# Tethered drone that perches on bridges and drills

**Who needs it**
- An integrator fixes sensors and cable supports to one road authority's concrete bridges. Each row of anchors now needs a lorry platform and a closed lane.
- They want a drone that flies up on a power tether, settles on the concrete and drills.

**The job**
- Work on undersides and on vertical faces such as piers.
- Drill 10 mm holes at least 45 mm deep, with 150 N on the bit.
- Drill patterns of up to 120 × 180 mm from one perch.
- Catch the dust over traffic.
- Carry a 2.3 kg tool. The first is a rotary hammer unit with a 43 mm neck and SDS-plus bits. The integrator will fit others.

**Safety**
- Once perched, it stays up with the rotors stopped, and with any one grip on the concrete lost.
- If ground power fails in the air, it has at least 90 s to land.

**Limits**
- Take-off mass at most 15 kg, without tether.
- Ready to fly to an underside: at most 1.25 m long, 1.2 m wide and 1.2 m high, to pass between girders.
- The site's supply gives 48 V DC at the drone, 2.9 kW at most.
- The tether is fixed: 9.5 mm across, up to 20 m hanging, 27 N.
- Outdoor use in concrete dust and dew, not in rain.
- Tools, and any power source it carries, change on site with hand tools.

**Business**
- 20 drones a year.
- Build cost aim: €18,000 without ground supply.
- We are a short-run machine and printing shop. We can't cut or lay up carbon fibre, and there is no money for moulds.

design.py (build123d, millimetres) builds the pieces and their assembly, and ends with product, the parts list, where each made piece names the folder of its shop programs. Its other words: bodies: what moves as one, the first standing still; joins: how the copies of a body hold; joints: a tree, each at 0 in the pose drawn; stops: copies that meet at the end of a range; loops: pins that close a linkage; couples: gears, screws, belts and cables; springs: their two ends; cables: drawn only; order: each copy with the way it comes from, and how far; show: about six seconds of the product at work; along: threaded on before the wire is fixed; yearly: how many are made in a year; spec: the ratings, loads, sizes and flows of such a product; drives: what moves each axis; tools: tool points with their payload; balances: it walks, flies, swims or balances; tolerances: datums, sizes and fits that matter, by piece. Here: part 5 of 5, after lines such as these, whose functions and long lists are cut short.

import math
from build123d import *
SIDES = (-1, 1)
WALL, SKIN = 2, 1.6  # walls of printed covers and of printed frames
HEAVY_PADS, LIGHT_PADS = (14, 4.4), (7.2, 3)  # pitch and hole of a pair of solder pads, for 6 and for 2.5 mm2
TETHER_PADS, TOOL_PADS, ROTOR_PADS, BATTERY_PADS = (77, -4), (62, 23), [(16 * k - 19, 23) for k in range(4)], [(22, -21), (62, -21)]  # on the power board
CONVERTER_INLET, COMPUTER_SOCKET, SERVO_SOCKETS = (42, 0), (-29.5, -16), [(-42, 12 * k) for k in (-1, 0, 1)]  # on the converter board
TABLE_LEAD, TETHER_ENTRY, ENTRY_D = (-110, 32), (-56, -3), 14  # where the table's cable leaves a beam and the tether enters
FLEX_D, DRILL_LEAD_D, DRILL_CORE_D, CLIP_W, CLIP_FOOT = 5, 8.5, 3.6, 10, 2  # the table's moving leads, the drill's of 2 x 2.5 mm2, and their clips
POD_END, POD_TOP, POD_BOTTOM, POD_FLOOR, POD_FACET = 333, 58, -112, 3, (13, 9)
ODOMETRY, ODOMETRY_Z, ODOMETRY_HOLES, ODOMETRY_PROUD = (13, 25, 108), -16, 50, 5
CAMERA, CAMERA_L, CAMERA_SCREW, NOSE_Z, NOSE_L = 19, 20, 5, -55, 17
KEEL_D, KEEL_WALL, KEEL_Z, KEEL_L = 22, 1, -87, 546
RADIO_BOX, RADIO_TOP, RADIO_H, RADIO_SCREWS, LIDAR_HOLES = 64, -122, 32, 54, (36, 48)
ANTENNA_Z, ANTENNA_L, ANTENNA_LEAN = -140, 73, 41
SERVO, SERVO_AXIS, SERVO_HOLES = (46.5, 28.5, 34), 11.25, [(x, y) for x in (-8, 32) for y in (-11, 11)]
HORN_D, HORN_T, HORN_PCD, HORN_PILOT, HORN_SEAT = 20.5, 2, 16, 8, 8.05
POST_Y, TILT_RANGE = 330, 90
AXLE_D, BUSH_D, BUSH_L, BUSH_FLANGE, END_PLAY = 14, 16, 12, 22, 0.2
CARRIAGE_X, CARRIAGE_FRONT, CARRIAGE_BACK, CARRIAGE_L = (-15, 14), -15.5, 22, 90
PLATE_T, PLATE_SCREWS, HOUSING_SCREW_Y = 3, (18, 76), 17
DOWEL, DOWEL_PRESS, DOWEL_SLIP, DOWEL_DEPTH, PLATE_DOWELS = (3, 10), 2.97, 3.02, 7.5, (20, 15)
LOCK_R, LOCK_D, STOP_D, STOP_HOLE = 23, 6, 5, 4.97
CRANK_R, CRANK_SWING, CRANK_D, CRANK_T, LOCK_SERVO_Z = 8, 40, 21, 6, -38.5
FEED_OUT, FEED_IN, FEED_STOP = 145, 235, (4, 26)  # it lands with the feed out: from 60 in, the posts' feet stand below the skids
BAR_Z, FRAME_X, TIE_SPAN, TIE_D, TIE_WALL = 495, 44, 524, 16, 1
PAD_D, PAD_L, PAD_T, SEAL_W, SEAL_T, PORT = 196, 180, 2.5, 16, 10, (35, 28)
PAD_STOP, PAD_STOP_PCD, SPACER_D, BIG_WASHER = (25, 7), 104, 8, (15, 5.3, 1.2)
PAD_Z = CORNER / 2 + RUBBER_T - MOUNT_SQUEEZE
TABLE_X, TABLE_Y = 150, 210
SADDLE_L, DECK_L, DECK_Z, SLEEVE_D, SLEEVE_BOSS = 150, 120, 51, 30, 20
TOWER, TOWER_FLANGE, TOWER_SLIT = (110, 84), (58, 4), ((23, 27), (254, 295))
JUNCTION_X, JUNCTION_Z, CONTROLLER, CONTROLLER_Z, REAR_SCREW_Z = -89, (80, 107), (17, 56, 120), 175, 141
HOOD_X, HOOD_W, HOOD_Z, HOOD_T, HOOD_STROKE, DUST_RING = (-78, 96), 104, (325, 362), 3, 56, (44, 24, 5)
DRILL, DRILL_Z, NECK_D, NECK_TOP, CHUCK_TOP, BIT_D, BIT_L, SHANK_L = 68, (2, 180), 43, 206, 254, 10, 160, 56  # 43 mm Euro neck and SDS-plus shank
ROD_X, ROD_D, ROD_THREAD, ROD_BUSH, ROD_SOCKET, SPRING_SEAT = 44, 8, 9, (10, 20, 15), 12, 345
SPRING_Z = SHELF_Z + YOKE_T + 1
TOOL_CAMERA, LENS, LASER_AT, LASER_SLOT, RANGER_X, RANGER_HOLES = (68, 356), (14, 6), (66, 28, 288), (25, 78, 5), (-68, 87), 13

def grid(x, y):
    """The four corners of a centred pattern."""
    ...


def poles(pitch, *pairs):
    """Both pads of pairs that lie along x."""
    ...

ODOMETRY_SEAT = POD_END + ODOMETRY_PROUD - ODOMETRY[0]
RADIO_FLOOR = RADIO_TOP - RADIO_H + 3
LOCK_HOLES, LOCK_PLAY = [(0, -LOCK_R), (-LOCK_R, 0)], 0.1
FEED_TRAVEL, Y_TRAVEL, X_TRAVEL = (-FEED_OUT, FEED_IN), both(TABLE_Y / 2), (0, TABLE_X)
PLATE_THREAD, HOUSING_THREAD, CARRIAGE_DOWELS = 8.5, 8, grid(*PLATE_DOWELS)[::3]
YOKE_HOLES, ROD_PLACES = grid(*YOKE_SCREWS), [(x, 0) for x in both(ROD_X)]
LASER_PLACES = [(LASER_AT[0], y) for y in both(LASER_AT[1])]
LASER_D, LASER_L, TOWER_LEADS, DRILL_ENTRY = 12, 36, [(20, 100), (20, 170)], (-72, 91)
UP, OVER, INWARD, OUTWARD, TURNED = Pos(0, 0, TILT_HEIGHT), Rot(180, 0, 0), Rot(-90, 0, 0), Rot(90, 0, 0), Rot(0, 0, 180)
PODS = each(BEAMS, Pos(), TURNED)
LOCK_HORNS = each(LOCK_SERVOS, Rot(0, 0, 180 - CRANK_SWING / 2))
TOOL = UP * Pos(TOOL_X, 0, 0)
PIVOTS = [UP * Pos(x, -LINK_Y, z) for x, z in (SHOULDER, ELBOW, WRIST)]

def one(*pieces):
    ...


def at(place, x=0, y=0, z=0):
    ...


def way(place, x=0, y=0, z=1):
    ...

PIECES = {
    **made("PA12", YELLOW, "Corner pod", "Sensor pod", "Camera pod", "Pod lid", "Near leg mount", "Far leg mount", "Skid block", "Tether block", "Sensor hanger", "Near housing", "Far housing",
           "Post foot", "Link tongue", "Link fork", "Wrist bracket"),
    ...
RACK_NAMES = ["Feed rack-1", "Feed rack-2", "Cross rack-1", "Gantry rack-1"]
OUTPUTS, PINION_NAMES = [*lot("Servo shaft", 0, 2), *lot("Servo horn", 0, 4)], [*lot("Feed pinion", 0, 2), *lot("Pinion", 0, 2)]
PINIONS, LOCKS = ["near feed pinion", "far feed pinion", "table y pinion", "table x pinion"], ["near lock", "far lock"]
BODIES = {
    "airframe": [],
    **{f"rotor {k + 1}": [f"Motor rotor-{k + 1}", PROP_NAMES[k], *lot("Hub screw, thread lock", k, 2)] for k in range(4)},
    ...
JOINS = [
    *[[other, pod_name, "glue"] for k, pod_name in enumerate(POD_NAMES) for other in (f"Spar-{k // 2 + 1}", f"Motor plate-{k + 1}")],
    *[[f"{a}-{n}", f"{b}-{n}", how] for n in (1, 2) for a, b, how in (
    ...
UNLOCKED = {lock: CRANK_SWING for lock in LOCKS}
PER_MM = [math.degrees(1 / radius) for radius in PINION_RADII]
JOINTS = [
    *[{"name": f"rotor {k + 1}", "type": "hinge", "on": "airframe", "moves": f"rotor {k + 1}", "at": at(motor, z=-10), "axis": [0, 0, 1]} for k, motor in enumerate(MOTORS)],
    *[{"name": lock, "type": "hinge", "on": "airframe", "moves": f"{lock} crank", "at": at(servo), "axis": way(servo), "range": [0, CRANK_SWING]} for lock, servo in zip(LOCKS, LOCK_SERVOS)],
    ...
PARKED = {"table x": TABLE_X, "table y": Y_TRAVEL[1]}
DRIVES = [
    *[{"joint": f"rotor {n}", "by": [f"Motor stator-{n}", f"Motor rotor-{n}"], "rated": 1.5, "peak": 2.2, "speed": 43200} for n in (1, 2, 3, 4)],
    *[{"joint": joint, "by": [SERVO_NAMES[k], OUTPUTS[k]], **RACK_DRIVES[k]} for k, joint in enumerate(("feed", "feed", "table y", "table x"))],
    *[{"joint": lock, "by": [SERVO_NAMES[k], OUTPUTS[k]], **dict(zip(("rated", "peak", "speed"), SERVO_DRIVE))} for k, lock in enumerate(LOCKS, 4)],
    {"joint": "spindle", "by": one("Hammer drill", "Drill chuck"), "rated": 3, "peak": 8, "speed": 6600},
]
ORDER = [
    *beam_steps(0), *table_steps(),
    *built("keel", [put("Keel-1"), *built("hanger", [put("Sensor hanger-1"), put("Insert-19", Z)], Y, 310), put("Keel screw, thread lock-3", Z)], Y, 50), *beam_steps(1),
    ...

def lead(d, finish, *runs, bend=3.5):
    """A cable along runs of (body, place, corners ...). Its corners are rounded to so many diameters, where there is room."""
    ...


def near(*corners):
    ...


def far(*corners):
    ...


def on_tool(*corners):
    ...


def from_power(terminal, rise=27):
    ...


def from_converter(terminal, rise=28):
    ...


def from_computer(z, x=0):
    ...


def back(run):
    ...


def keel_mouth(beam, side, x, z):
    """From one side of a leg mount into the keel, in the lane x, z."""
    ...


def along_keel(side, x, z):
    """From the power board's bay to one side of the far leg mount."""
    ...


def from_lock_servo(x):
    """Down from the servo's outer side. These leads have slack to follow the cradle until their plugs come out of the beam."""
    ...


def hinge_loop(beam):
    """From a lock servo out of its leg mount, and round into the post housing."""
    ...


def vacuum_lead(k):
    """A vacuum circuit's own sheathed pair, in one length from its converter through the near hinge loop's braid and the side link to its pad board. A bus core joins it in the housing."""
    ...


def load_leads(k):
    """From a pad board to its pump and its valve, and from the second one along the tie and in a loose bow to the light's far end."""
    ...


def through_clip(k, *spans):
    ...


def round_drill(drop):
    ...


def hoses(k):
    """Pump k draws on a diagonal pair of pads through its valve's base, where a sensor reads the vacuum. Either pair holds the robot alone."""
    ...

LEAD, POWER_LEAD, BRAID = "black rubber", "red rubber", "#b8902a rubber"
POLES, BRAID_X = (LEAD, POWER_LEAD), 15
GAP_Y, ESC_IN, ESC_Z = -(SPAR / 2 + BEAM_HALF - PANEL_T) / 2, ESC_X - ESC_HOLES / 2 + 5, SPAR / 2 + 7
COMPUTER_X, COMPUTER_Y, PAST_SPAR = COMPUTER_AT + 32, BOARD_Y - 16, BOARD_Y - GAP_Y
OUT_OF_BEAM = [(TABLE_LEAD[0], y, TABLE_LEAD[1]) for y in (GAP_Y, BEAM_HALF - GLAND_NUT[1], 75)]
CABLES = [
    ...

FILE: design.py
    lead(3, LEAD, ("airframe", PODS[1], (ODOMETRY_SEAT, 0, ODOMETRY_Z - 42), (270, 0, ODOMETRY_Z - 42)), near((-235, -19, -54), (-110, -19, -54)), *along_keel(-1, 0, 1.5), back(from_computer(-58))),
    lead(3, LEAD, ("airframe", PODS[3], (POD_END + NOSE_L - CAMERA_L, 0, NOSE_Z), (275, 0, NOSE_Z)), far((-235, -20, -44), (-110, -20, -42)), back(from_computer(-40))),
    lead(4, LEAD, ("airframe", UP, (52, -26, -180), (52, -46, -180), (66, -42, -146), (50, -20, -138), (16, -20, -138), (3, -2, -122), (2.5, -2, KEEL_Z - 6)),
         back(keel_mouth(1, -1, 2.5, -6)), back(from_computer(-48))),
    lead(3, LEAD, ("airframe", UP, (-5, 0, RADIO_FLOOR + 14), (-5, 0, RADIO_TOP + 10), (0, 0, KEEL_Z - 2)), back(keel_mouth(1, -1, 0, -2)), back(from_computer(-53))),
    lead(3, LEAD, ("airframe", UP, (RADIO_BOX / 2 - WALL - 16, 0, ANTENNA_Z), (9, 0, ANTENNA_Z))),
    # locks, hinge loops and side link
    lead(4, LEAD, from_converter(SERVO_SOCKETS[0]), far((-100, -16, -72)), keel_mouth(1, -1, -7.3, -2.2), near((-7.3, GAP_Y, KEEL_Z - 2.2), *from_lock_servo(-7.3)[::-1])),
    lead(4, LEAD, from_converter(SERVO_SOCKETS[1]), far((-190, -17, -60), (-100, -16, -77), (-52, -9, -84), (-24, -12, -84), (0, GAP_Y, -84), *from_lock_servo(0)[::-1])),
    hinge_loop(0), hinge_loop(1), vacuum_lead(0), vacuum_lead(1),
    # pad frame
    *load_leads(0), *load_leads(1),
    *hoses(0), *hoses(1),
    # table and tool
    lead(DRILL_LEAD_D, LEAD, near(*OUT_OF_BEAM[1:], (-112, 135, -15)), on_tool((-50, -108, 65), (-50, -108, 262)), through_clip(0, -42, 40),
         on_tool((DRILL_ENTRY[0], -56, DRILL_ENTRY[1]), (DRILL_ENTRY[0], -18, DRILL_ENTRY[1]))),
    *[core for side, finish, pad in zip(SIDES, POLES, poles(LIGHT_PADS[0], TOOL_PADS)) for dx in [side * DRILL_CORE_D / 2] for core in (
        lead(DRILL_CORE_D, finish, from_power(pad, PAST_SPAR), near(*[(x + dx, y, z) for x, y, z in OUT_OF_BEAM[:2]])),
        lead(DRILL_CORE_D, finish, on_tool((DRILL_ENTRY[0], -18, DRILL_ENTRY[1] - dx), (DRILL_ENTRY[0], dx - 2, DRILL_ENTRY[1] - dx), (-70, dx - 2, CONTROLLER_Z - CONTROLLER[2] / 2))))],
    lead(FLEX_D, LEAD, from_converter(SERVO_SOCKETS[2], PAST_SPAR), far((-170, GAP_Y, -30), (TABLE_LEAD[0], GAP_Y, -24), *OUT_OF_BEAM[::2], (-50, 125, 5)), on_tool((54, 112, 85), (48, 92, 260)), through_clip(1, -40, 135),
         on_tool((44, 104, 70), (44, 104, -2), (SERVO[1] / 2, 104, -2))),
    lead(FLEX_D, LEAD, on_tool((SERVO[1] / 2, 115, -9), (64, 115, -9), (64, 100, 60)), through_clip(2, -27, 30), on_tool((100, 32, 115)), ("gantry", UP, (90, 38, 15)), through_clip(3, 25, -40),
         ("gantry", UP, (205, 42, -30), (205, SERVO[1] / 2, -30))),
    lead(3, LEAD, on_tool((-SERVO[1] / 2, 105, -5), (-38, 105, -5), (-38, 100, 66), (-78, 44, 66), (-78, 3, 64), (-69, 3, CONTROLLER_Z - CONTROLLER[2] / 2))),
    lead(6, LEAD, on_tool((-TOWER[0] / 2, -14, CONTROLLER_Z - 10), (-DRILL / 2, -12, CONTROLLER_Z - 10))),
    lead(3, LEAD, ("hood", TOOL, (TOOL_CAMERA[0], 0, TOOL_CAMERA[1] - CAMERA_L), (TOOL_CAMERA[0], 0, 300)), on_tool((84, 0, 230), (80, 20, TOWER_LEADS[1][1])), round_drill(0)),
    *[lead(3, LEAD, on_tool((x, y, LASER_AT[2] - LASER_L), (x, y, 215), (x + 4, 20, TOWER_LEADS[1][1] - drop)), round_drill(drop)) for (x, y), drop in zip(LASER_PLACES, (3.2, -3.2))],
    lead(3, BRAID, ("hood", TOOL, (RANGER_X[0] - 6, 0, 355), (-94, 0, 355), (-140, 0, 425)), on_tool((-90, 16, 120), (-TOWER[0] / 2 - CONTROLLER[0], 18, 124))),
    lead(3, LEAD, ("hood", TOOL, (RANGER_X[1] + 6, 0, 355), (110, 0, 355)), on_tool((94, 20, 225), (94, 20, TOWER_LEADS[0][1]), (46, 20, TOWER_LEADS[0][1]), (32, 37, 112), (-32, 37, 155), (-46, 15, 161), (-TOWER[0] / 2, 10, 161))),
]

SPIN = {f"rotor {n}": 720 * hand for n, hand in zip((1, 2, 3, 4), (1, -1, 1, -1))}
TOUCH = BAR_Z + PAD_Z + PAD_T + PAD_STOP[1] - HOOD_Z[1] - DUST_RING[2]  # the feed at which the hood meets the concrete

product = {
    "name": "Tethered perching drone for drilling bridges",
    "yearly": 20,
    "balances": True,
    "pieces": PIECES,
    "bodies": BODIES,
    "joins": JOINS,
    "joints": JOINTS,
    "drives": DRIVES,
    "tools": [{"on": "Tool carriage-1", "at": at(TOOL, z=DECK_Z), "payload_kg": 2.3}],  # the drill that is drawn, or another tool in its place
    "stops": [{"joint": joint, "at": value, "between": between} for joint, value, between in (
        ("tilt", 0, one("Tilt stop", "Lock plate")), ("tilt", TILT_RANGE, one("Tilt stop", "Lock plate")),
        ("feed", -FEED_OUT, ["Buffer-3", "Near housing-1"]), ("feed", FEED_IN, one("Feed stop", "Near housing")),
        ("table y", Y_TRAVEL[0], ["Buffer-1", "Driven saddle-1"]), ("table y", Y_TRAVEL[1], ["Buffer-2", "Driven saddle-1"]),
        ("table x", 0, ["Buffer-5", "Tool carriage-1"]), ("table x", TABLE_X, ["Buffer-6", "Tool carriage-1"]),
        ("hood", 0, one("Rod washer", "Rod bush")), ("hood", HOOD_STROKE, one("Dust hood", "Tool tower")))],
    "loops": [{"between": ["upper link", "pad frame"], "at": at(PIVOTS[2]), "axis": [0, 1, 0]},
              *[{"type": "slot", "between": [f"{lock} pin", f"{lock} crank"], "at": at(horn, -CRANK_R, 0, HORN_T + 9), "axis": way(horn), "along": [1, 0, 0]} for lock, horn in zip(LOCKS, LOCK_HORNS)]],
    "couples": [{"follows": name, "drive": joint, "ratio": sign * per_mm, "between": [pinion, rack_name]}
                for name, joint, sign, per_mm, pinion, rack_name in zip(PINIONS, ("feed", "feed", "table y", "table x"), (-1, 1, 1, -1), PER_MM, PINION_NAMES, RACK_NAMES)],
    "springs": [{"copy": f"Hood spring-{n}", "from": ["tool", at(TOOL, x, y, SPRING_Z)], "to": ["hood", at(TOOL, x, y, SPRING_SEAT)]} for n, (x, y) in enumerate(ROD_PLACES, 1)],
    "tolerances": {  # the dowels carry the tilt axis from the axle's seat to the lock pin's holes
        "Feed carriage": {"general": "ISO 2768-mK", "datums": [[CARRIAGE_X[0] + 1, CARRIAGE_BACK, 0], [AXLE_D / 2, CARRIAGE_BACK - 1, 0]],
                          "features": [{"at": [x, CARRIAGE_BACK - 1, z], "size": "H7", "position": 0.04} for x, z in [(0, 0), *CARRIAGE_DOWELS]]},
        "Lock plate": {"general": "ISO 2768-mK", "datums": [[0, LOCK_R / 2, 0], *[[x, y, PLATE_T / 2] for x, y in CARRIAGE_DOWELS]],
                       "features": [{"at": [x, y, PLATE_T / 2], "size": "H7", "position": 0.04} for x, y in LOCK_HOLES + grid(*PLATE_DOWELS)]}},
    "cables": CABLES,
    "order": ORDER,
    "show": [{"move": SPIN, "seconds": 1, "steady": True},
             {"move": {"table x": TABLE_X - 20, "table y": 70}, "seconds": 0.8},
             {"move": {"feed": TOUCH}, "seconds": 0.9},
             {"move": {"feed": TOUCH + HOOD_STROKE, "hood": HOOD_STROKE, "spindle": 1440}, "seconds": 1, "steady": True},
             {"move": {"feed": TOUCH, "hood": 0, "spindle": 2160}, "seconds": 0.4},
             {"move": {"feed": -FEED_OUT, **PARKED, **UNLOCKED}, "seconds": 1.1},
             {"move": {"tilt": TILT_RANGE, **{name: 2 * turn for name, turn in SPIN.items()}}, "seconds": 1.4},
             {"move": {lock: 0 for lock in LOCKS}, "seconds": 0.3}],
    "spec": {"grams": 13300,
             "volts": 48, "watts": 2900, "use": "outdoor",
             "loads": [{"on": "Drill bit-1", "newtons": 150, "way": [0, 0, -1]}]},
}
